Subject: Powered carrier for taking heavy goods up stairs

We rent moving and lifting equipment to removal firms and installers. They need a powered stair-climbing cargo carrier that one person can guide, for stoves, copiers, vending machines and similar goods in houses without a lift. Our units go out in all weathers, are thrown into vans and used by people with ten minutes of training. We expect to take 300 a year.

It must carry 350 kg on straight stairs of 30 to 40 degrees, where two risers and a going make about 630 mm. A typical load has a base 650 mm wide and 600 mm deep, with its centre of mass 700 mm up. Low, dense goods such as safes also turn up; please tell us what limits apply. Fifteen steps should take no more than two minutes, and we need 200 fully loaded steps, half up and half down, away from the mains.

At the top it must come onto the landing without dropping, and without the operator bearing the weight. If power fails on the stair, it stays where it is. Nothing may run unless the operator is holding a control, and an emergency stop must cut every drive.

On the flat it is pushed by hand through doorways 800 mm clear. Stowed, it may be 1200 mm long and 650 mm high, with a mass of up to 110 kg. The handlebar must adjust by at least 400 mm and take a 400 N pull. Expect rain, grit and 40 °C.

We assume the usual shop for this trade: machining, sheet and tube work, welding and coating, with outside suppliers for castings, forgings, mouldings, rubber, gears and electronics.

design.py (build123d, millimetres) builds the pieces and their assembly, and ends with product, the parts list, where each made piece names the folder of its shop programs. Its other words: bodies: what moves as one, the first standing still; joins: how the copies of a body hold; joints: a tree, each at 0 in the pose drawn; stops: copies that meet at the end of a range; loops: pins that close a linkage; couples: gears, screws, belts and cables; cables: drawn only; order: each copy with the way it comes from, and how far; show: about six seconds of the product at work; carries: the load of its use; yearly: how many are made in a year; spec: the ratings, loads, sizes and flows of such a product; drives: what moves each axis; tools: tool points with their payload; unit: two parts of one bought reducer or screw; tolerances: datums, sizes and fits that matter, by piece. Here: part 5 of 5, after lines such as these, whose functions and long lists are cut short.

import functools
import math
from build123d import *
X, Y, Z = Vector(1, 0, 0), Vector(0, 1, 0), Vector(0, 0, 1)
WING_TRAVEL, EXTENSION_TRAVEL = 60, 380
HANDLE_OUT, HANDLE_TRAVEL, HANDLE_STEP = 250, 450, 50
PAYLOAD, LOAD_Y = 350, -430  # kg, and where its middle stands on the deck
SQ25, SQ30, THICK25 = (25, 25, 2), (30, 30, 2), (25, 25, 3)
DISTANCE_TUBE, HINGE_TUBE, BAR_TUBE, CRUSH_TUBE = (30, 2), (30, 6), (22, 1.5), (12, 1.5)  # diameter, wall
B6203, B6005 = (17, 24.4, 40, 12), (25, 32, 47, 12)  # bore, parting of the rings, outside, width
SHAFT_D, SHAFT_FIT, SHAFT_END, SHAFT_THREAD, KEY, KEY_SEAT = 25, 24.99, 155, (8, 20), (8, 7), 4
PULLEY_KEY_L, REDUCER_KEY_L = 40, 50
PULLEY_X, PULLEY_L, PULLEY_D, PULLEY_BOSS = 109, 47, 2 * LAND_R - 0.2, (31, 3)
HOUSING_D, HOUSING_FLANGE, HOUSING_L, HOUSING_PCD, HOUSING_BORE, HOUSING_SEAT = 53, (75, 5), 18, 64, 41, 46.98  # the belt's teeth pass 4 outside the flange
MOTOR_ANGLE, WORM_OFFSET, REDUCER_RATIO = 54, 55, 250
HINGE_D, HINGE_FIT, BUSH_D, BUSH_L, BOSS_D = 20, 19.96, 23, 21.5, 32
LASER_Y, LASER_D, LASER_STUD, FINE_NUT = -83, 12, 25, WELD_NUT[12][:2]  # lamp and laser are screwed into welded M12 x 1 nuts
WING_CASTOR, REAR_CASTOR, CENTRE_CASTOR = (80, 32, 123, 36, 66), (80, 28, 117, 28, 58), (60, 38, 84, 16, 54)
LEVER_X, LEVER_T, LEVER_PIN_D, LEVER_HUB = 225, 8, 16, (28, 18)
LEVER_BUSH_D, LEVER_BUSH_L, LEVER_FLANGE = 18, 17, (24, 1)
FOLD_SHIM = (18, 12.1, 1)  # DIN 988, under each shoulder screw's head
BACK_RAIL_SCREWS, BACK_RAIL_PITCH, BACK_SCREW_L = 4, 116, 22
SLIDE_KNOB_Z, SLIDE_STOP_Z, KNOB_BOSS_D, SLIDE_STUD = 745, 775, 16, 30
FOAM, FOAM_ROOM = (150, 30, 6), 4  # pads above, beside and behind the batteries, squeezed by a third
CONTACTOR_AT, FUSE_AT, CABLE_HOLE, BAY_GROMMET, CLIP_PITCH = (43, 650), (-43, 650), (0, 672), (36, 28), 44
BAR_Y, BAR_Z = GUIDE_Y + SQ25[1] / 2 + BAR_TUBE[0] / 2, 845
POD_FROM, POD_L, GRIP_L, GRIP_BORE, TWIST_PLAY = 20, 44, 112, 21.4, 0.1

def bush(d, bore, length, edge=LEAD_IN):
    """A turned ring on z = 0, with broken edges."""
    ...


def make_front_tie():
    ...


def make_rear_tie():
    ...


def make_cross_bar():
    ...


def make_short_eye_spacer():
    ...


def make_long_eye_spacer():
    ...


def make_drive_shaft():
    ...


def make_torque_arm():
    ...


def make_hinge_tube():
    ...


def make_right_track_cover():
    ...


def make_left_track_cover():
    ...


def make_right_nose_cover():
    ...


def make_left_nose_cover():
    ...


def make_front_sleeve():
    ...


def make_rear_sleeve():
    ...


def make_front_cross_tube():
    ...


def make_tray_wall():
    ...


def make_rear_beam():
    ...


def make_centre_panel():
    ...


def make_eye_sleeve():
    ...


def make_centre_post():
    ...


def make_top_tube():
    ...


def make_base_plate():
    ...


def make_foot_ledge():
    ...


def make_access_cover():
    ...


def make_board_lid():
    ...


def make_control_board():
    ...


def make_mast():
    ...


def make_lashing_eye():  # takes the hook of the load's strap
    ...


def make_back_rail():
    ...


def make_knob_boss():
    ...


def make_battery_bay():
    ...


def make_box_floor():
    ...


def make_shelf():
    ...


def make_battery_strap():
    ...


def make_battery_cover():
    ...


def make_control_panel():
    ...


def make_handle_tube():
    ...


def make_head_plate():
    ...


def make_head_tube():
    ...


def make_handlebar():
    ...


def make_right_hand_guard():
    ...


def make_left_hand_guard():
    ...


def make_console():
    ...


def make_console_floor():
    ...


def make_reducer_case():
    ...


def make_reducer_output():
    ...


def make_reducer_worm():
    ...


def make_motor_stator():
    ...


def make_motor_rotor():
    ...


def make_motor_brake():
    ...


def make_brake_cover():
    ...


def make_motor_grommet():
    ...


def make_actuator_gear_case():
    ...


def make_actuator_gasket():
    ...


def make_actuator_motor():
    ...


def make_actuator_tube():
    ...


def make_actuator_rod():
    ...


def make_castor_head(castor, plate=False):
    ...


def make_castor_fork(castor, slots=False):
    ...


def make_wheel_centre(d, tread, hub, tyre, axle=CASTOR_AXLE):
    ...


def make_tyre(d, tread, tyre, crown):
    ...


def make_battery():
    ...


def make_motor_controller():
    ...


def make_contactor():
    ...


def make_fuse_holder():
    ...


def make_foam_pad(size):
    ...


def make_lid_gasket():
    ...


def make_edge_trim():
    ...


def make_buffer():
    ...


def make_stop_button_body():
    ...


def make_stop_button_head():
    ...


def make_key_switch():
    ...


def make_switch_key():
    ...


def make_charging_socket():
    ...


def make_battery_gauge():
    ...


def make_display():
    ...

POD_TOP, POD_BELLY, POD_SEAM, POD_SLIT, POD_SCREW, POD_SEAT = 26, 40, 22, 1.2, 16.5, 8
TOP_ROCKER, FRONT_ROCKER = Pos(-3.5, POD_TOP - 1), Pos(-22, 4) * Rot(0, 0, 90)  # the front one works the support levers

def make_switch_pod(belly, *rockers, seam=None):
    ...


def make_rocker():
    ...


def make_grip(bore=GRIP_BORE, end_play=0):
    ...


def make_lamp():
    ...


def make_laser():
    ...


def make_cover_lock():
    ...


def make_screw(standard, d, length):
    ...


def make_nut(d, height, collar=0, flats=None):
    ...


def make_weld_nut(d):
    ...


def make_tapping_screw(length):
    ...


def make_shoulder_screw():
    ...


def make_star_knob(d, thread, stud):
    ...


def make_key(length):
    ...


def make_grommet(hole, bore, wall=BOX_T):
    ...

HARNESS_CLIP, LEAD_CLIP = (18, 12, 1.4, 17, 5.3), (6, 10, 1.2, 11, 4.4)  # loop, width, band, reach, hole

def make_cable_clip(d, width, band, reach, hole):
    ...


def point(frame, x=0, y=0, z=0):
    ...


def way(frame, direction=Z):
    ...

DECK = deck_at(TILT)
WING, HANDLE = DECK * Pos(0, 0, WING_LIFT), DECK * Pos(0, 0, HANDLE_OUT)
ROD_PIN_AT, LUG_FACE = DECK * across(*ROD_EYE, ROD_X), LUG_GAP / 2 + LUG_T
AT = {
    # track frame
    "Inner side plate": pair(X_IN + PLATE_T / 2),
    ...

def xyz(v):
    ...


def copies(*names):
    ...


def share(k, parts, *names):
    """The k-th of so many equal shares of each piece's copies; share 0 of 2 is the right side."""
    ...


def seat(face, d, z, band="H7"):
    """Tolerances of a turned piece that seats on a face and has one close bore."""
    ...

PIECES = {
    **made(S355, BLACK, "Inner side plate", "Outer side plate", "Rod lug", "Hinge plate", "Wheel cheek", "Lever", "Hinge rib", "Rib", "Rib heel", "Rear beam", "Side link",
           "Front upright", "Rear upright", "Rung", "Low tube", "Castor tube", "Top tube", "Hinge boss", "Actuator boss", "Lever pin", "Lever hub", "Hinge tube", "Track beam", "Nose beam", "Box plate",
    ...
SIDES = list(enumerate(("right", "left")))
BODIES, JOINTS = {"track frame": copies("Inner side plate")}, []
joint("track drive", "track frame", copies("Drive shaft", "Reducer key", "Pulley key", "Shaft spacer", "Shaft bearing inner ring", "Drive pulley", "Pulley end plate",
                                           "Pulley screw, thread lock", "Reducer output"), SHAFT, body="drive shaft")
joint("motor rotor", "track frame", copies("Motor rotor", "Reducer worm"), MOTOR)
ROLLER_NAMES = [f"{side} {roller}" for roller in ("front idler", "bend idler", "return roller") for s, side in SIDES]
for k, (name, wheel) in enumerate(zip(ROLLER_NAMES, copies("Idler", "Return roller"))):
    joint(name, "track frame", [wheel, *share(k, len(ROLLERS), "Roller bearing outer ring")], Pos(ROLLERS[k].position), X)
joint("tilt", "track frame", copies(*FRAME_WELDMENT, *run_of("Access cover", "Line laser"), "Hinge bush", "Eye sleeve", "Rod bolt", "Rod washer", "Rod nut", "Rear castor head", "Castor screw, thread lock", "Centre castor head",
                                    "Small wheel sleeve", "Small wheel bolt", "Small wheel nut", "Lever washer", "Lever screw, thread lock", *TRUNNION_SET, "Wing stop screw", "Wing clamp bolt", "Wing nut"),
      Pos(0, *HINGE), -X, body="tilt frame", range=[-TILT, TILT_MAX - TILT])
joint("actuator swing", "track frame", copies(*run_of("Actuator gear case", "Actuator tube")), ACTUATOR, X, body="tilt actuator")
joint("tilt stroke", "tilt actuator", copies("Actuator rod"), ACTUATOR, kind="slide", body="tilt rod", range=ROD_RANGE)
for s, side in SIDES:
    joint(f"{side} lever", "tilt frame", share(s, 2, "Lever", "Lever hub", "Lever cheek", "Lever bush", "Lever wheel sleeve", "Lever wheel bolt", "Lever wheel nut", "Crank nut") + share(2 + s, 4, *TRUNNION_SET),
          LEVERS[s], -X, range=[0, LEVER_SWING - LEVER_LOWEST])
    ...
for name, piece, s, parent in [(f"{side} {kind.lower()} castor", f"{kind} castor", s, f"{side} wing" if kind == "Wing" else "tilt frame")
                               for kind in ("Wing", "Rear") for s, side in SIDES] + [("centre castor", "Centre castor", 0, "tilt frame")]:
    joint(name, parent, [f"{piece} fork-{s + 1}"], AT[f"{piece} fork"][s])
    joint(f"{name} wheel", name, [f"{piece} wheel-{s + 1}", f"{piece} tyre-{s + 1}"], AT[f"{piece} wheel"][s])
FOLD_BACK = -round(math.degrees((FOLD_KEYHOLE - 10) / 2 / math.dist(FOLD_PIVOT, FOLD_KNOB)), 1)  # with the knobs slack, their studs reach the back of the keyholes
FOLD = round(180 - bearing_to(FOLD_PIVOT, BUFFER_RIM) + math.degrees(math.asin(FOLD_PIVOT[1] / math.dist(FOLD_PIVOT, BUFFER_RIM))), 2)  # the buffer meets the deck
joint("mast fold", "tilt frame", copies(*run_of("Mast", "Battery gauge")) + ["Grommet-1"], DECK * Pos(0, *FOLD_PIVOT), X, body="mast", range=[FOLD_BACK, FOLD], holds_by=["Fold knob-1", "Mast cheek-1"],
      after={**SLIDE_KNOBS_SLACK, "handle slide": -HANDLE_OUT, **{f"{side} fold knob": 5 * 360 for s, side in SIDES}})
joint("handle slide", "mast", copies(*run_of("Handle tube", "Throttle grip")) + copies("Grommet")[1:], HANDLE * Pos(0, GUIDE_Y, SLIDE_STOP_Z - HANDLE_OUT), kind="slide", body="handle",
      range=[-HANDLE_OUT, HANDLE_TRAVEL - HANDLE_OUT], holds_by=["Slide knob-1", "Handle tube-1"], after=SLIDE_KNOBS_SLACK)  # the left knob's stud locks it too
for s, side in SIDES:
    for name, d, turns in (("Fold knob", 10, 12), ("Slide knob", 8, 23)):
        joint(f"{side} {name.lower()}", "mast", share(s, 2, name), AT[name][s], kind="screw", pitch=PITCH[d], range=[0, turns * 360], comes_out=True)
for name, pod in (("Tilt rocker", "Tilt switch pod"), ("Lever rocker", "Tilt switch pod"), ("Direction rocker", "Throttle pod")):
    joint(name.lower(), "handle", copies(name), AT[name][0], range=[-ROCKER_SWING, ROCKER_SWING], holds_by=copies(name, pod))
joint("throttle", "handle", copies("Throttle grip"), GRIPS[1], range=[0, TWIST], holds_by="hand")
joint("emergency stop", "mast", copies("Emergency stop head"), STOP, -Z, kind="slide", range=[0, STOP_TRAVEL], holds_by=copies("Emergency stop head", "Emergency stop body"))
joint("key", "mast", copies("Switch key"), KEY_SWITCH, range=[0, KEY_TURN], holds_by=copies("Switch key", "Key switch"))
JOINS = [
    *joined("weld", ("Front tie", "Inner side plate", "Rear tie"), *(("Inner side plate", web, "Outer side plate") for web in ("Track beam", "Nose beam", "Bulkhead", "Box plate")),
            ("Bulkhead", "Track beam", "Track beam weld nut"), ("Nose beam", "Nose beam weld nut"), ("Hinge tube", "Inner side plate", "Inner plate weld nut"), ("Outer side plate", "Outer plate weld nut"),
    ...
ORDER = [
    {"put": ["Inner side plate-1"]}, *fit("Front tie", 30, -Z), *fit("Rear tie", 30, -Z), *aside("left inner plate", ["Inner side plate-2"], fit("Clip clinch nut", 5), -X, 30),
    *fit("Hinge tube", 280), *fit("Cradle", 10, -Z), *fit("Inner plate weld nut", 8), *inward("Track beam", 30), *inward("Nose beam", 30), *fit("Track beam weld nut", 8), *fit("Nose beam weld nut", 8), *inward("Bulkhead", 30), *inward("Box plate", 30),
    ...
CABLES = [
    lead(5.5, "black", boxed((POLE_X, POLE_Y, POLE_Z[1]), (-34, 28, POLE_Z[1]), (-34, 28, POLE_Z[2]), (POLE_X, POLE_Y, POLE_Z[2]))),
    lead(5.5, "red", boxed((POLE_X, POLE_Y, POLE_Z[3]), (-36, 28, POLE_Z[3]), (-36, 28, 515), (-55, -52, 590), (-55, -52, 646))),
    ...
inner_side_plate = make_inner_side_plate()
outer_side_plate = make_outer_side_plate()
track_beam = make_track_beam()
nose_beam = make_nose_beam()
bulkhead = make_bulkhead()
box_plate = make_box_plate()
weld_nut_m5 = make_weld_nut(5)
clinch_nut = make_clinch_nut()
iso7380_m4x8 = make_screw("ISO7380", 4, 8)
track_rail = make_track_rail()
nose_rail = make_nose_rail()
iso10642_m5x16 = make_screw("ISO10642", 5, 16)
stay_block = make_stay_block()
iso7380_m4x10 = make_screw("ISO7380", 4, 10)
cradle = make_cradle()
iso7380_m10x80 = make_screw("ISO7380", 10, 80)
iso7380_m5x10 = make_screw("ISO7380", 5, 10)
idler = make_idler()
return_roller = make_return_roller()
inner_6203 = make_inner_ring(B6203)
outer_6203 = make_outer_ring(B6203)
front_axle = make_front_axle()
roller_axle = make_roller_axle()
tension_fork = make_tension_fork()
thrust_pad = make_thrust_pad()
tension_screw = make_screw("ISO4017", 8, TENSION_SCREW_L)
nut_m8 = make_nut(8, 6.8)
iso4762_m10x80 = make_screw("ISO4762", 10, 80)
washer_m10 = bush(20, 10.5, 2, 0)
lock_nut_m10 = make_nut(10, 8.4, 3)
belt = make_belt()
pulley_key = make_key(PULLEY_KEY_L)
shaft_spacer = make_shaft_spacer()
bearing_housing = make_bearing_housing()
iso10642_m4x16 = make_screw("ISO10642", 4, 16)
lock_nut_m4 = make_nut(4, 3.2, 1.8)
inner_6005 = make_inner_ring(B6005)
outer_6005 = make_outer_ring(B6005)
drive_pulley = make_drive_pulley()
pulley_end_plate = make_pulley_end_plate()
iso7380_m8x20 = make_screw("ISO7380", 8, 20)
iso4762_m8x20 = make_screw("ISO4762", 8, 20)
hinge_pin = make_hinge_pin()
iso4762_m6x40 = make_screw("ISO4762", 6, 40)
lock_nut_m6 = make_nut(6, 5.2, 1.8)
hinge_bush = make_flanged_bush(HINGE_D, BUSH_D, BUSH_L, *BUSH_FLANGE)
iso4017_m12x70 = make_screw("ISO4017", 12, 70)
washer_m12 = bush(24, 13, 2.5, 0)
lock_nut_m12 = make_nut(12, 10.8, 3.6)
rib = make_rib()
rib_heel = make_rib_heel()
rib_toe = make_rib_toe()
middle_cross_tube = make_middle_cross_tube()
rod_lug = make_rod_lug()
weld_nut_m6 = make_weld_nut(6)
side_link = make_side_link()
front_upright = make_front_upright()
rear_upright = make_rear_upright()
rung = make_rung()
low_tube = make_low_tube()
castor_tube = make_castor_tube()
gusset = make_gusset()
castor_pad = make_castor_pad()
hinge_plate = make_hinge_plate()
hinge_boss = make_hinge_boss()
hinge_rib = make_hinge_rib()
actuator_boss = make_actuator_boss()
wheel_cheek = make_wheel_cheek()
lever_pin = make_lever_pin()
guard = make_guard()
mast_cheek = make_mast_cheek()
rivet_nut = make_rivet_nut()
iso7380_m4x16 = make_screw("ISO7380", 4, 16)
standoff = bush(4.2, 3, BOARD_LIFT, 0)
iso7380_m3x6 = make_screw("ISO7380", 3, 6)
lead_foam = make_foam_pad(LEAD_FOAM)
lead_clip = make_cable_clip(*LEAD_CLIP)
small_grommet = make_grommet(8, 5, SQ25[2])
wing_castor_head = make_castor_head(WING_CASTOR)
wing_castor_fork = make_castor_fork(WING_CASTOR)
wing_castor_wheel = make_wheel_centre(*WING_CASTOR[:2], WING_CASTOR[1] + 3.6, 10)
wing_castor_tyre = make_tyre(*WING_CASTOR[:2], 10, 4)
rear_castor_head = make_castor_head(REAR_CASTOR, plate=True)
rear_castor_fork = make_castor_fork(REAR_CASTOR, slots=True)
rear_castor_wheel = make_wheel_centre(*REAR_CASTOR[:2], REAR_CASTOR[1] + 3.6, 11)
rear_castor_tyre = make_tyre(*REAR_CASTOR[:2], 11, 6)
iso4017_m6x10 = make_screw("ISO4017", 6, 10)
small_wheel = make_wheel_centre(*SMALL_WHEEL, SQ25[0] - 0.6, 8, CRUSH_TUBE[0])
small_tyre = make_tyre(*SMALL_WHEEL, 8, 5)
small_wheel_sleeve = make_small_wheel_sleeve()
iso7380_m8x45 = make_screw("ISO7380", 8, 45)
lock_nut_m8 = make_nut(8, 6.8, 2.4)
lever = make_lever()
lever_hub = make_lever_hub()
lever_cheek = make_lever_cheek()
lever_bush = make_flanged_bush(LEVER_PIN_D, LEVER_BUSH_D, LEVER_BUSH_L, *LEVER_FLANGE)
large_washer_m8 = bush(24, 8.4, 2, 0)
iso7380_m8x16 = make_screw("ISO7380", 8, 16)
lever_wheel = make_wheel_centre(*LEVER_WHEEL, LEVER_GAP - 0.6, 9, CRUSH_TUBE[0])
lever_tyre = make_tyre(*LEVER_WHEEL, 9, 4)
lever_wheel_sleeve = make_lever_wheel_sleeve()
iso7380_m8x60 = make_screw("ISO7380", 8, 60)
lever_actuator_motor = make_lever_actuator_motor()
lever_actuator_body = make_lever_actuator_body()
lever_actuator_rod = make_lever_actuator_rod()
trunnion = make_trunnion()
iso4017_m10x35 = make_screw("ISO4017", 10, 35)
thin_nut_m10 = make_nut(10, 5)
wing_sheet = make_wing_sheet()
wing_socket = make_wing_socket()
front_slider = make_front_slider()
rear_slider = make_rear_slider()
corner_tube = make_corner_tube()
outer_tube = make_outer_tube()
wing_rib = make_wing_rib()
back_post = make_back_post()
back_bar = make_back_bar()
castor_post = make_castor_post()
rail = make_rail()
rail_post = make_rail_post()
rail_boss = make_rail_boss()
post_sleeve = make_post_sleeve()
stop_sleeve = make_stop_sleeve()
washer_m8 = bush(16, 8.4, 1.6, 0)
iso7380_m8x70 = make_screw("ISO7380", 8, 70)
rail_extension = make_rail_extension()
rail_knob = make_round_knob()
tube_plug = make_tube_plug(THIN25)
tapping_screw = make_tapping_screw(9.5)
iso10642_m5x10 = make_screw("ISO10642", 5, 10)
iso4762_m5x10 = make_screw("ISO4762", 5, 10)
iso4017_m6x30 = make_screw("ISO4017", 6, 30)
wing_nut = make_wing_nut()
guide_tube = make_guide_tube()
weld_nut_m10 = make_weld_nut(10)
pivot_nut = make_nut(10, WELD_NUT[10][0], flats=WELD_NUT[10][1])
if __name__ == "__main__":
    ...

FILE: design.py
    lashing_eye = make_lashing_eye()
    knob_boss = make_knob_boss()
    fold_shim = bush(*FOLD_SHIM, 0)
    fold_screw = make_shoulder_screw()
    fold_knob = make_star_knob(50, 10, 20)
    slide_knob = make_star_knob(40, 8, SLIDE_STUD)
    back_rail = make_back_rail()
    back_rail_screw = make_tapping_screw(BACK_SCREW_L)
    cable_clip = make_cable_clip(*HARNESS_CLIP)
    harness_clip = make_cable_clip(*HARNESS_CLIP[:4], LEAD_CLIP[4])
    iso7380_m5x12 = make_screw("ISO7380", 5, 12)
    nut_m5 = make_nut(5, 4.7)
    battery = make_battery()
    foam_pad = make_foam_pad(FOAM)
    panel_nut = make_nut(22, 3, flats=27)
    grommet = make_grommet(12, 8)
    handle_tube = make_handle_tube()
    rocker = make_rocker()
    iso4762_m4x16 = make_screw("ISO4762", 4, 16)
    assembly = Compound(children=[
        *[p * inner_side_plate for p in AT["Inner side plate"]],  # Inner side plate
        *[p * outer_side_plate for p in AT["Outer side plate"]],  # Outer side plate
        *[p * track_beam for p in AT["Track beam"]],  # Track beam
        *[p * nose_beam for p in AT["Nose beam"]],  # Nose beam
        *[p * bulkhead for p in AT["Bulkhead"]],  # Bulkhead
        AT["Front tie"][0] * make_front_tie(),  # Front tie-1
        AT["Rear tie"][0] * make_rear_tie(),  # Rear tie-1
        *[p * box_plate for p in AT["Box plate"]],  # Box plate
        AT["Hinge tube"][0] * make_hinge_tube(),  # Hinge tube-1
        *[p * cradle for p in AT["Cradle"]],  # Cradle
        *[p * weld_nut_m5 for p in AT["Track beam weld nut"]],  # Track beam weld nut
        *[p * weld_nut_m5 for p in AT["Nose beam weld nut"]],  # Nose beam weld nut
        *[p * weld_nut_m5 for p in AT["Inner plate weld nut"]],  # Inner plate weld nut
        *[p * weld_nut_m5 for p in AT["Outer plate weld nut"]],  # Outer plate weld nut
        AT["Clip clinch nut"][0] * clinch_nut,  # Clip clinch nut-1
        AT["Lead clip"][0] * make_cable_clip(*LEAD_CLIP),  # Lead clip-1
        AT["Lead clip screw"][0] * iso7380_m4x8,  # Lead clip screw-1
        *[p * track_rail for p in AT["Track rail"]],  # Track rail
        *[p * nose_rail for p in AT["Nose rail"]],  # Nose rail
        *[p * iso10642_m5x16 for p in AT["Rail screw, thread lock"]],  # Rail screw, thread lock
        *[p * stay_block for p in AT["Stay block"]],  # Stay block
        *[p * iso7380_m4x10 for p in AT["Stay screw"]],  # Stay screw
        *[p * iso7380_m10x80 for p in AT["Stay bolt"]],  # Stay bolt
        *[p * lock_nut_m10 for p in AT["Stay nut"]],  # Stay nut
        AT["Cross bar"][0] * make_cross_bar(),  # Cross bar-1
        *[p * iso7380_m10x80 for p in AT["Cross bar bolt, thread lock"]],  # Cross bar bolt, thread lock
        AT["Short eye spacer"][0] * make_short_eye_spacer(),  # Short eye spacer-1
        AT["Long eye spacer"][0] * make_long_eye_spacer(),  # Long eye spacer-1
        AT["Right track cover"][0] * make_right_track_cover(),  # Right track cover-1
        AT["Left track cover"][0] * make_left_track_cover(),  # Left track cover-1
        AT["Right nose cover"][0] * make_right_nose_cover(),  # Right nose cover-1
        AT["Left nose cover"][0] * make_left_nose_cover(),  # Left nose cover-1
        *[p * iso7380_m5x10 for p in AT["Cover screw"]],  # Cover screw
        *[p * idler for p in AT["Idler"]],  # Idler
        *[p * return_roller for p in AT["Return roller"]],  # Return roller
        *[p * inner_6203 for p in AT["Roller bearing inner ring"]],  # Roller bearing inner ring
        *[p * outer_6203 for p in AT["Roller bearing outer ring"]],  # Roller bearing outer ring
        *[p * front_axle for p in AT["Front axle"]],  # Front axle
        *[p * roller_axle for p in AT["Roller axle"]],  # Roller axle
        *[p * tension_fork for p in AT["Tension fork"]],  # Tension fork
        *[p * thrust_pad for p in AT["Thrust pad"]],  # Thrust pad
        *[p * tension_screw for p in AT["Tension screw"]],  # Tension screw
        *[p * nut_m8 for p in AT["Tension nut"]],  # Tension nut
        *[p * iso4762_m10x80 for p in AT["Front axle bolt"]],  # Front axle bolt
        *[p * iso7380_m10x80 for p in AT["Axle bolt"]],  # Axle bolt
        *[p * washer_m10 for p in AT["Axle washer"]],  # Axle washer
        *[p * lock_nut_m10 for p in AT["Axle nut"]],  # Axle nut
        *[p * belt for p in AT["Belt"]],  # Belt
        AT["Drive shaft"][0] * make_drive_shaft(),  # Drive shaft-1
        AT["Reducer key"][0] * make_key(REDUCER_KEY_L),  # Reducer key-1
        *[p * pulley_key for p in AT["Pulley key"]],  # Pulley key
        *[p * shaft_spacer for p in AT["Shaft spacer"]],  # Shaft spacer
        *[p * bearing_housing for p in AT["Bearing housing"]],  # Bearing housing
        *[p * iso10642_m4x16 for p in AT["Housing screw"]],  # Housing screw
        *[p * lock_nut_m4 for p in AT["Housing nut"]],  # Housing nut
        *[p * inner_6005 for p in AT["Shaft bearing inner ring"]],  # Shaft bearing inner ring
        *[p * outer_6005 for p in AT["Shaft bearing outer ring"]],  # Shaft bearing outer ring
        *[p * drive_pulley for p in AT["Drive pulley"]],  # Drive pulley
        *[p * pulley_end_plate for p in AT["Pulley end plate"]],  # Pulley end plate
        *[p * iso7380_m8x20 for p in AT["Pulley screw, thread lock"]],  # Pulley screw, thread lock
        AT["Reducer case"][0] * make_reducer_case(),  # Reducer case-1
        AT["Reducer output"][0] * make_reducer_output(),  # Reducer output-1
        AT["Reducer worm"][0] * make_reducer_worm(),  # Reducer worm-1
        AT["Motor stator"][0] * make_motor_stator(),  # Motor stator-1
        AT["Motor rotor"][0] * make_motor_rotor(),  # Motor rotor-1
        AT["Motor brake"][0] * make_motor_brake(),  # Motor brake-1
        AT["Brake cover"][0] * make_brake_cover(),  # Brake cover-1
        AT["Motor grommet"][0] * make_motor_grommet(),  # Motor grommet-1
        AT["Torque arm"][0] * make_torque_arm(),  # Torque arm-1
        *[p * iso4762_m8x20 for p in AT["Torque arm screw, thread lock"]],  # Torque arm screw, thread lock
        *[p * hinge_pin for p in AT["Hinge pin"]],  # Hinge pin
        *[p * iso4762_m6x40 for p in AT["Pin bolt"]],  # Pin bolt
        *[p * lock_nut_m6 for p in AT["Pin nut"]],  # Pin nut
        *[p * hinge_bush for p in AT["Hinge bush"]],  # Hinge bush
        AT["Actuator gear case"][0] * make_actuator_gear_case(),  # Actuator gear case-1
        AT["Actuator gasket"][0] * make_actuator_gasket(),  # Actuator gasket-1
        AT["Actuator motor"][0] * make_actuator_motor(),  # Actuator motor-1
        AT["Actuator tube"][0] * make_actuator_tube(),  # Actuator tube-1
        AT["Actuator rod"][0] * make_actuator_rod(),  # Actuator rod-1

        AT["Eye sleeve"][0] * make_eye_sleeve(),  # Eye sleeve-1
        AT["Rod bolt"][0] * iso4017_m12x70,  # Rod bolt-1
        *[p * washer_m12 for p in AT["Rod washer"]],  # Rod washer
        AT["Rod nut"][0] * lock_nut_m12,  # Rod nut-1
        AT["Front sleeve"][0] * make_front_sleeve(),  # Front sleeve-1
        AT["Rear sleeve"][0] * make_rear_sleeve(),  # Rear sleeve-1
        AT["Front cross tube"][0] * make_front_cross_tube(),  # Front cross tube-1
        *[p * middle_cross_tube for p in AT["Middle cross tube"]],  # Middle cross tube
        AT["Tray wall"][0] * make_tray_wall(),  # Tray wall-1
        AT["Rear beam"][0] * make_rear_beam(),  # Rear beam-1
        *[p * rib for p in AT["Rib"]],  # Rib
        *[p * rib_heel for p in AT["Rib heel"]],  # Rib heel
        *[p * rib_toe for p in AT["Rib toe"]],  # Rib toe
        AT["Centre panel"][0] * make_centre_panel(),  # Centre panel-1
        *[p * rod_lug for p in AT["Rod lug"]],  # Rod lug
        AT["Centre post"][0] * make_centre_post(),  # Centre post-1
        *[p * weld_nut_m6 for p in AT["Clamp weld nut"]],  # Clamp weld nut
        *[p * weld_nut_m5 for p in AT["Wing stop weld nut"]],  # Wing stop weld nut
        *[p * side_link for p in AT["Side link"]],  # Side link
        *[p * front_upright for p in AT["Front upright"]],  # Front upright
        *[p * rear_upright for p in AT["Rear upright"]],  # Rear upright
        *[p * rung for p in AT["Rung"]],  # Rung
        *[p * low_tube for p in AT["Low tube"]],  # Low tube
        *[p * castor_tube for p in AT["Castor tube"]],  # Castor tube
        *[p * gusset for p in AT["Gusset"]],  # Gusset
        AT["Top tube"][0] * make_top_tube(),  # Top tube-1
        *[p * castor_pad for p in AT["Castor pad"]],  # Castor pad
        *[p * hinge_plate for p in AT["Hinge plate"]],  # Hinge plate
        *[p * hinge_boss for p in AT["Hinge boss"]],  # Hinge boss
        *[p * hinge_rib for p in AT["Hinge rib"]],  # Hinge rib
        *[p * actuator_boss for p in AT["Actuator boss"]],  # Actuator boss
        *[p * wheel_cheek for p in AT["Wheel cheek"]],  # Wheel cheek
        *[p * lever_pin for p in AT["Lever pin"]],  # Lever pin
        *[p * guard for p in AT["Guard"]],  # Guard
        AT["Base plate"][0] * make_base_plate(),  # Base plate-1
        *[p * mast_cheek for p in AT["Mast cheek"]],  # Mast cheek
        *[p * weld_nut_m5 for p in AT["Access weld nut"]],  # Access weld nut
        AT["Lamp weld nut"][0] * make_weld_nut(12),  # Lamp weld nut-1
        AT["Laser weld nut"][0] * make_nut(12, FINE_NUT[0], flats=FINE_NUT[1]),  # Laser weld nut-1
        AT["Access cover"][0] * make_access_cover(),  # Access cover-1
        *[p * iso7380_m5x10 for p in AT["Access screw"]],  # Access screw
        AT["Foot ledge"][0] * make_foot_ledge(),  # Foot ledge-1
        *[p * iso4762_m5x10 for p in AT["Ledge screw"]],  # Ledge screw
        *[p * tapping_screw for p in AT["Rib screw"]],  # Rib screw
        *[p * rivet_nut for p in AT["Lid rivet nut"]],  # Lid rivet nut
        AT["Board lid"][0] * make_board_lid(),  # Board lid-1
        AT["Lid gasket"][0] * make_lid_gasket(),  # Lid gasket-1
        *[p * iso7380_m4x16 for p in AT["Lid screw"]],  # Lid screw
        *[p * standoff for p in AT["Standoff"]],  # Standoff
        AT["Control board"][0] * make_control_board(),  # Control board-1
        *[p * iso7380_m3x6 for p in AT["Board screw"]],  # Board screw
        *[p * lead_foam for p in AT["Lead foam"]],  # Lead foam
        *[p * rivet_nut for p in AT["Clip rivet nut"]],  # Clip rivet nut
        *[p * harness_clip for p in AT["Harness clip"]],  # Harness clip
        *[p * iso7380_m4x16 for p in AT["Harness clip screw"]],  # Harness clip screw
        *[p * lead_clip for p in AT["Lever lead clip"]],  # Lever lead clip
        *[p * iso7380_m4x16 for p in AT["Lever clip screw"]],  # Lever clip screw
        AT["Lamp"][0] * make_lamp(),  # Lamp-1
        AT["Front grommet"][0] * make_grommet(8, 5, THICK25[2]),  # Front grommet-1
        *[p * small_grommet for p in AT["Lamp grommet"]],  # Lamp grommet
        AT["Line laser"][0] * make_laser(),  # Line laser-1
        *[p * wing_castor_head for p in AT["Wing castor head"]],  # Wing castor head
        *[p * wing_castor_fork for p in AT["Wing castor fork"]],  # Wing castor fork
        *[p * wing_castor_wheel for p in AT["Wing castor wheel"]],  # Wing castor wheel
        *[p * wing_castor_tyre for p in AT["Wing castor tyre"]],  # Wing castor tyre
        *[p * rear_castor_head for p in AT["Rear castor head"]],  # Rear castor head
        *[p * rear_castor_fork for p in AT["Rear castor fork"]],  # Rear castor fork
        *[p * rear_castor_wheel for p in AT["Rear castor wheel"]],  # Rear castor wheel
        *[p * rear_castor_tyre for p in AT["Rear castor tyre"]],  # Rear castor tyre
        *[p * iso4017_m6x10 for p in AT["Castor screw, thread lock"]],  # Castor screw, thread lock
        AT["Centre castor head"][0] * make_castor_head(CENTRE_CASTOR),  # Centre castor head-1
        AT["Centre castor fork"][0] * make_castor_fork(CENTRE_CASTOR),  # Centre castor fork-1
        AT["Centre castor wheel"][0] * make_wheel_centre(*CENTRE_CASTOR[:2], CENTRE_CASTOR[1] + 3.6, 8),  # Centre castor wheel-1
        AT["Centre castor tyre"][0] * make_tyre(*CENTRE_CASTOR[:2], 8, 5),  # Centre castor tyre-1
        *[p * small_wheel for p in AT["Small wheel"]],  # Small wheel
        *[p * small_tyre for p in AT["Small wheel tyre"]],  # Small wheel tyre
        *[p * small_wheel_sleeve for p in AT["Small wheel sleeve"]],  # Small wheel sleeve
        *[p * iso7380_m8x45 for p in AT["Small wheel bolt"]],  # Small wheel bolt
        *[p * lock_nut_m8 for p in AT["Small wheel nut"]],  # Small wheel nut
        *[p * lever for p in AT["Lever"]],  # Lever
        *[p * lever_hub for p in AT["Lever hub"]],  # Lever hub
        *[p * lever_cheek for p in AT["Lever cheek"]],  # Lever cheek
        *[p * lever_bush for p in AT["Lever bush"]],  # Lever bush
        *[p * large_washer_m8 for p in AT["Lever washer"]],  # Lever washer
        *[p * iso7380_m8x16 for p in AT["Lever screw, thread lock"]],  # Lever screw, thread lock
        *[p * lever_wheel for p in AT["Lever wheel"]],  # Lever wheel
        *[p * lever_tyre for p in AT["Lever wheel tyre"]],  # Lever wheel tyre
        *[p * lever_wheel_sleeve for p in AT["Lever wheel sleeve"]],  # Lever wheel sleeve
        *[p * iso7380_m8x60 for p in AT["Lever wheel bolt"]],  # Lever wheel bolt
        *[p * lock_nut_m8 for p in AT["Lever wheel nut"]],  # Lever wheel nut
        *[p * lever_actuator_motor for p in AT["Lever actuator motor"]],  # Lever actuator motor
        *[p * lever_actuator_body for p in AT["Lever actuator body"]],  # Lever actuator body
        *[p * lever_actuator_rod for p in AT["Lever actuator rod"]],  # Lever actuator rod
        *[p * trunnion for p in AT["Trunnion"]],  # Trunnion
        *[p * washer_m10 for p in AT["Trunnion washer"]],  # Trunnion washer
        *[p * iso4017_m10x35 for p in AT["Trunnion bolt, thread lock"]],  # Trunnion bolt, thread lock
        *[p * thin_nut_m10 for p in AT["Crank nut"]],  # Crank nut
        *[p * wing_sheet for p in AT["Wing sheet"]],  # Wing sheet
        *[p * wing_socket for p in AT["Wing socket"]],  # Wing socket
        *[p * front_slider for p in AT["Front slider"]],  # Front slider
        *[p * rear_slider for p in AT["Rear slider"]],  # Rear slider
        *[p * corner_tube for p in AT["Corner tube"]],  # Corner tube
        *[p * outer_tube for p in AT["Outer tube"]],  # Outer tube
        *[p * wing_rib for p in AT["Wing rib"]],  # Wing rib
        *[p * back_post for p in AT["Back post"]],  # Back post
        *[p * back_bar for p in AT["Back bar"]],  # Back bar
        *[p * castor_post for p in AT["Castor post"]],  # Castor post
        *[p * rail for p in AT["Rail"]],  # Rail
        *[p * rail_post for p in AT["Rail post"]],  # Rail post
        *[p * rail_boss for p in AT["Rail boss"]],  # Rail boss
        *[p * post_sleeve for p in AT["Post sleeve"]],  # Post sleeve
        *[p * stop_sleeve for p in AT["Stop sleeve"]],  # Stop sleeve
        *[p * washer_m8 for p in AT["Rail washer"]],  # Rail washer
        *[p * iso7380_m8x70 for p in AT["Rail bolt"]],  # Rail bolt
        *[p * lock_nut_m8 for p in AT["Rail nut"]],  # Rail nut
        *[p * rail_extension for p in AT["Rail extension"]],  # Rail extension
        *[p * rail_knob for p in AT["Rail knob"]],  # Rail knob
        *[p * iso7380_m8x45 for p in AT["Rail stop bolt"]],  # Rail stop bolt
        *[p * lock_nut_m8 for p in AT["Rail stop nut"]],  # Rail stop nut
        *[p * tube_plug for p in AT["Wing plug"]],  # Wing plug
        *[p * iso10642_m5x10 for p in AT["Wing peg"]],  # Wing peg
        *[p * iso4762_m5x10 for p in AT["Wing stop screw"]],  # Wing stop screw
        *[p * iso4017_m6x30 for p in AT["Wing clamp bolt"]],  # Wing clamp bolt
        *[p * wing_nut for p in AT["Wing nut"]],  # Wing nut
        AT["Mast"][0] * make_mast(),  # Mast-1
        *[p * guide_tube for p in AT["Guide tube"]],  # Guide tube
        *[p * lashing_eye for p in AT["Lashing eye"]],  # Lashing eye
        AT["Battery bay"][0] * make_battery_bay(),  # Battery bay-1
        AT["Box floor"][0] * make_box_floor(),  # Box floor-1
        AT["Shelf"][0] * make_shelf(),  # Shelf-1
        *[p * weld_nut_m10 for p in AT["Mast weld nut"]],  # Mast weld nut
        *[p * pivot_nut for p in AT["Pivot nut"]],  # Pivot nut
        *[p * knob_boss for p in AT["Knob boss"]],  # Knob boss
        *[p * weld_nut_m5 for p in AT["Slide stop weld nut"]],  # Slide stop weld nut
        *[p * weld_nut_m5 for p in AT["Shelf weld nut"]],  # Shelf weld nut
        *[p * clinch_nut for p in AT["Bay clinch nut"]],  # Bay clinch nut
        *[p * clinch_nut for p in AT["Panel clinch nut"]],  # Panel clinch nut
        *[p * fold_shim for p in AT["Fold shim"]],  # Fold shim
        *[p * fold_screw for p in AT["Fold screw, thread lock"]],  # Fold screw, thread lock
        *[p * fold_knob for p in AT["Fold knob"]],  # Fold knob
        *[p * slide_knob for p in AT["Slide knob"]],  # Slide knob
        *[p * iso4762_m5x10 for p in AT["Slide stop screw"]],  # Slide stop screw
        *[p * back_rail for p in AT["Back rail"]],  # Back rail
        *[p * back_rail_screw for p in AT["Back rail screw"]],  # Back rail screw
        AT["Edge trim"][0] * make_edge_trim(),  # Edge trim-1
        *[p * cable_clip for p in AT["Cable clip"]],  # Cable clip
        *[p * iso7380_m5x12 for p in AT["Clip screw"]],  # Clip screw
        *[p * nut_m5 for p in AT["Clip nut"]],  # Clip nut
        *[p * battery for p in AT["Battery"]],  # Battery
        AT["Battery strap"][0] * make_battery_strap(),  # Battery strap-1
        *[p * foam_pad for p in AT["Foam pad"]],  # Foam pad
        AT["Strap screw"][0] * iso7380_m5x12,  # Strap screw-1
        AT["Motor controller"][0] * make_motor_controller(),  # Motor controller-1
        AT["Contactor"][0] * make_contactor(),  # Contactor-1
        AT["Fuse holder"][0] * make_fuse_holder(),  # Fuse holder-1
        *[p * iso7380_m4x8 for p in AT["Bay screw"]],  # Bay screw
        AT["Bay grommet"][0] * make_grommet(*BAY_GROMMET),  # Bay grommet-1
        AT["Battery cover"][0] * make_battery_cover(),  # Battery cover-1
        *[p * iso7380_m4x8 for p in AT["Box screw"]],  # Box screw
        AT["Cover lock"][0] * make_cover_lock(),  # Cover lock-1
        AT["Control panel"][0] * make_control_panel(),  # Control panel-1
        *[p * iso7380_m4x8 for p in AT["Panel screw"]],  # Panel screw
        AT["Emergency stop body"][0] * make_stop_button_body(),  # Emergency stop body-1
        AT["Emergency stop head"][0] * make_stop_button_head(),  # Emergency stop head-1
        AT["Key switch"][0] * make_key_switch(),  # Key switch-1
        AT["Switch key"][0] * make_switch_key(),  # Switch key-1
        AT["Charging socket"][0] * make_charging_socket(),  # Charging socket-1
        *[p * panel_nut for p in AT["Panel nut"]],  # Panel nut
        AT["Battery gauge"][0] * make_battery_gauge(),  # Battery gauge-1
        *[p * grommet for p in AT["Grommet"]],  # Grommet
        *[p * handle_tube for p in AT["Handle tube"]],  # Handle tube
        AT["Head plate"][0] * make_head_plate(),  # Head plate-1
        AT["Head tube"][0] * make_head_tube(),  # Head tube-1
        AT["Mast buffer"][0] * make_buffer(),  # Mast buffer-1
        AT["Handlebar"][0] * make_handlebar(),  # Handlebar-1
        AT["Right hand guard"][0] * make_right_hand_guard(),  # Right hand guard-1
        AT["Left hand guard"][0] * make_left_hand_guard(),  # Left hand guard-1
        AT["Console"][0] * make_console(),  # Console-1
        AT["Console floor"][0] * make_console_floor(),  # Console floor-1
        *[p * clinch_nut for p in AT["Console clinch nut"]],  # Console clinch nut
        *[p * iso7380_m4x8 for p in AT["Console screw, thread lock"]],  # Console screw, thread lock
        AT["Tilt display"][0] * make_display(),  # Tilt display-1
        *[p * iso7380_m3x6 for p in AT["Display screw"]],  # Display screw
        *[p * tube_plug for p in AT["Handle plug"]],  # Handle plug
        AT["Tilt switch pod"][0] * make_switch_pod(POD_BELLY - 12, TOP_ROCKER, FRONT_ROCKER),  # Tilt switch pod-1
        AT["Throttle pod"][0] * make_switch_pod(POD_BELLY, TOP_ROCKER, seam=POD_SEAM),  # Throttle pod-1
        AT["Tilt rocker"][0] * rocker,  # Tilt rocker-1
        AT["Lever rocker"][0] * rocker,  # Lever rocker-1
        AT["Direction rocker"][0] * rocker,  # Direction rocker-1
        *[p * iso4762_m4x16 for p in AT["Pod screw"]],  # Pod screw
        AT["Grip"][0] * make_grip(),  # Grip-1
        AT["Throttle grip"][0] * make_grip(BAR_TUBE[0] + 2 * TWIST_PLAY, end_play=1),  # Throttle grip-1
    ])

product = {
    "name": "Tracked stair climber, 350 kg",
    "yearly": 300,
    "pieces": PIECES,
    "bodies": BODIES,
    "joins": JOINS,
    "joints": JOINTS,
    "stops": [
        *({"joint": f"{side} wing", "at": at, "between": share(s, 2, "Wing stop screw", "Rear slider")} for s, side in SIDES for at in (-WING_TRAVEL, 0)),
        *({"joint": f"{side} rail extension", "at": 0, "between": share(s, 2, "Rail extension", "Stop sleeve")} for s, side in SIDES),
        *({"joint": f"{side} rail extension", "at": EXTENSION_TRAVEL, "between": share(s, 2, "Rail extension", "Rail knob")} for s, side in SIDES),
        {"joint": "mast fold", "at": FOLD_BACK, "between": ["Fold knob-1", "Mast cheek-1"]},
        {"joint": "mast fold", "at": FOLD, "between": ["Mast buffer-1", "Centre panel-1"]},
        *({"joint": "handle slide", "at": at, "between": ["Slide stop screw-1", "Handle tube-1"]} for at in (-HANDLE_OUT, HANDLE_TRAVEL - HANDLE_OUT)),
    ],
    "loops": [
        {"between": ["tilt rod", "tilt frame"], "at": xyz(ROD_PIN_AT.position), "axis": xyz(X)},
        *({"between": [f"{side} lever rod", f"{side} lever"], "at": xyz(AT["Lever actuator rod"][s].position), "axis": xyz(X)} for s, side in SIDES),
    ],
    "couples": [
        {"follows": "motor rotor", "drive": "track drive", "ratio": REDUCER_RATIO, "between": ["Reducer worm-1", "Reducer output-1"], "unit": True},
        *({"follows": name, "drive": "track drive", "between": [wheel, f"Drive pulley-{k % 2 + 1}"], "belt": f"Belt-{k % 2 + 1}", "crossed": wheel.startswith("Return")}
          for k, (name, wheel) in enumerate(zip(ROLLER_NAMES, copies("Idler", "Return roller")))),
    ],
    "drives": [
        {"joint": "track drive", "by": ["Motor stator-1", "Motor rotor-1"], "rated": 200, "peak": 320, "speed": 72, "brake": True},
        # The three actuators have no brake of their own: their screws lock themselves
        {"joint": "tilt stroke", "by": ["Actuator tube-1", "Actuator rod-1"], "rated": 8000, "peak": 10000, "speed": 7, "brake": True},
        *({"joint": f"{side} lever stroke", "by": share(s, 2, "Lever actuator body", "Lever actuator rod"), "rated": 5000, "peak": 6000, "speed": 5, "brake": True} for s, side in SIDES),
    ],
    "tools": [{"on": "Centre panel-1", "at": xyz(point(DECK, 0, LOAD_Y, 0)), "payload_kg": PAYLOAD}],
    "carries": [{"on": ["Centre panel-1", "Wing sheet-1", "Wing sheet-2"], "newtons": 3430, "way": xyz(way(DECK, -Z))}],
    # Supply rails and circuits
    # Pack: two 12 V 12 Ah blocks in series, 24 V, 60 A fuse, 6 mm2 leads. Key rail: the pack behind a 7.5 A blade fuse, 0.75 and 1 mm2 leads; it feeds
    # the key switch, and the charging socket, 5 A, whose third pole goes to the motor controller's inhibit input. Drive rail: the pack behind the 80 A
    # contactor, whose coil is fed through the key switch and the emergency stop's first NC contact in series, so that either cuts every drive.
    # Board rail: the drive rail over a 6 mm2 link to a 20 A blade fuse beside the contactor, and from there over two 2.5 mm2 leads to J1, XT60, 30 A.
    # On the board: 15 A fuse for the tilt, 10 A for the levers, and a 0.5 A PTC for coils, console, laser, lamp and the 3.3 V of the logic.
    # Track motor, 26 A rated: 70 A motor controller, limited to 45 A, two 6 mm2 leads down the mast; speed, direction, fault and enable on J6, grey 6-core.
    # Brake, 0.8 A, and the motor's thermal switch: black 4-core of 0.75 mm2 from the motor controller, which lifts the brake only while it drives. The brake's
    # feed passes the emergency stop's second NC contact, so the brake closes at once whatever the turning motor feeds back.
    # Tilt actuator, 8 A rated and 10 A peak: 16 A relays K1 and K2, MOSFET Q6, J3, Mega-Fit, 23 A, 2 x 2.5 mm2. Lever actuators, 3.5 A rated and 4.2 A peak
    # each: one pole each of the 8 A relays K3 and K4, MOSFETs Q7 and Q8, J4 and J5, VH, 10 A, 2 x 1 mm2. The relays set the direction with no current flowing;
    # each MOSFET ramps its one motor, and cuts it off when its own shunt shows more than its peak.
    # The actuators carry their end switches, which are set just short of the ends of their ranges, and a potentiometer: three thin cores of their leads, to J10,
    # J11 and J12. By these the board keeps the two levers in step. With the tilt sensor on the board they give the stair's slope, and the tilt's current gives the
    # load's moment about the hinge: the display is red until the deck leans far enough, and stays red if the full tilt is too little.
    # While it is red, the board lets the belts only back off. Before the weight passes the upper axle, or a nosing pitch below it until the levers are down,
    # the board stops tilt, belts and the drawing in of the levers, and then lets the tilt only close.
    # Twist grip and rockers: one lead from each pod to the display, and on by the coiled 6-core to J7. Laser: J8. Lamp: J9. Gauge: behind the key.
    # Hold to run: two of these cores pass no processor. The twist grip's idle switch feeds the motor controller's enable input, and the second poles of the tilt
    # and lever rockers feed the coils of K1 to K4. Letting go, or a broken core, closes the brake and shorts the actuators' motors.
    "cables": CABLES,
    "order": ORDER,
    "show": [
        {"light": True, "seconds": 0.3},
        {"move": {"tilt stroke": -190}, "seconds": 1.4},
        {"move": {"tilt stroke": 70}, "seconds": 1.6},
        {"move": {"tilt stroke": 0}, "seconds": 0.6},
        {"move": {"track drive": -600}, "seconds": 2, "steady": True},
        {"move": {"right lever stroke": 38, "left lever stroke": 38}, "seconds": 1},
    ],
    "tolerances": {
        "Bearing housing": seat((0, HOUSING_D / 2 + 4, -HOUSING_FLANGE[1]), HOUSING_SEAT, -B6005[3] / 2, "JS7"),
        "Drive pulley": seat((0, PULLEY_BOSS[0] / 2 - 1, 0), SHAFT_D, PULLEY_L / 2),
        "Hinge boss": seat((0, BOSS_D / 2 - 1.5, 0), BUSH_D, 10),
        "Lever hub": seat((0, LEVER_HUB[0] / 2 - 2, 0), LEVER_BUSH_D, LEVER_HUB[1] / 2),
    },
    "spec": {"grams": 85500, "volts": 24, "watts": 500, "ambient": 40,
             "loads": [{"on": "Handlebar-1", "newtons": 400, "way": xyz(way(DECK, Y)), "at": xyz(point(HANDLE, 0, BAR_Y, BAR_Z))}, {"joint": "track drive", "newton_metres": 192}]},
}
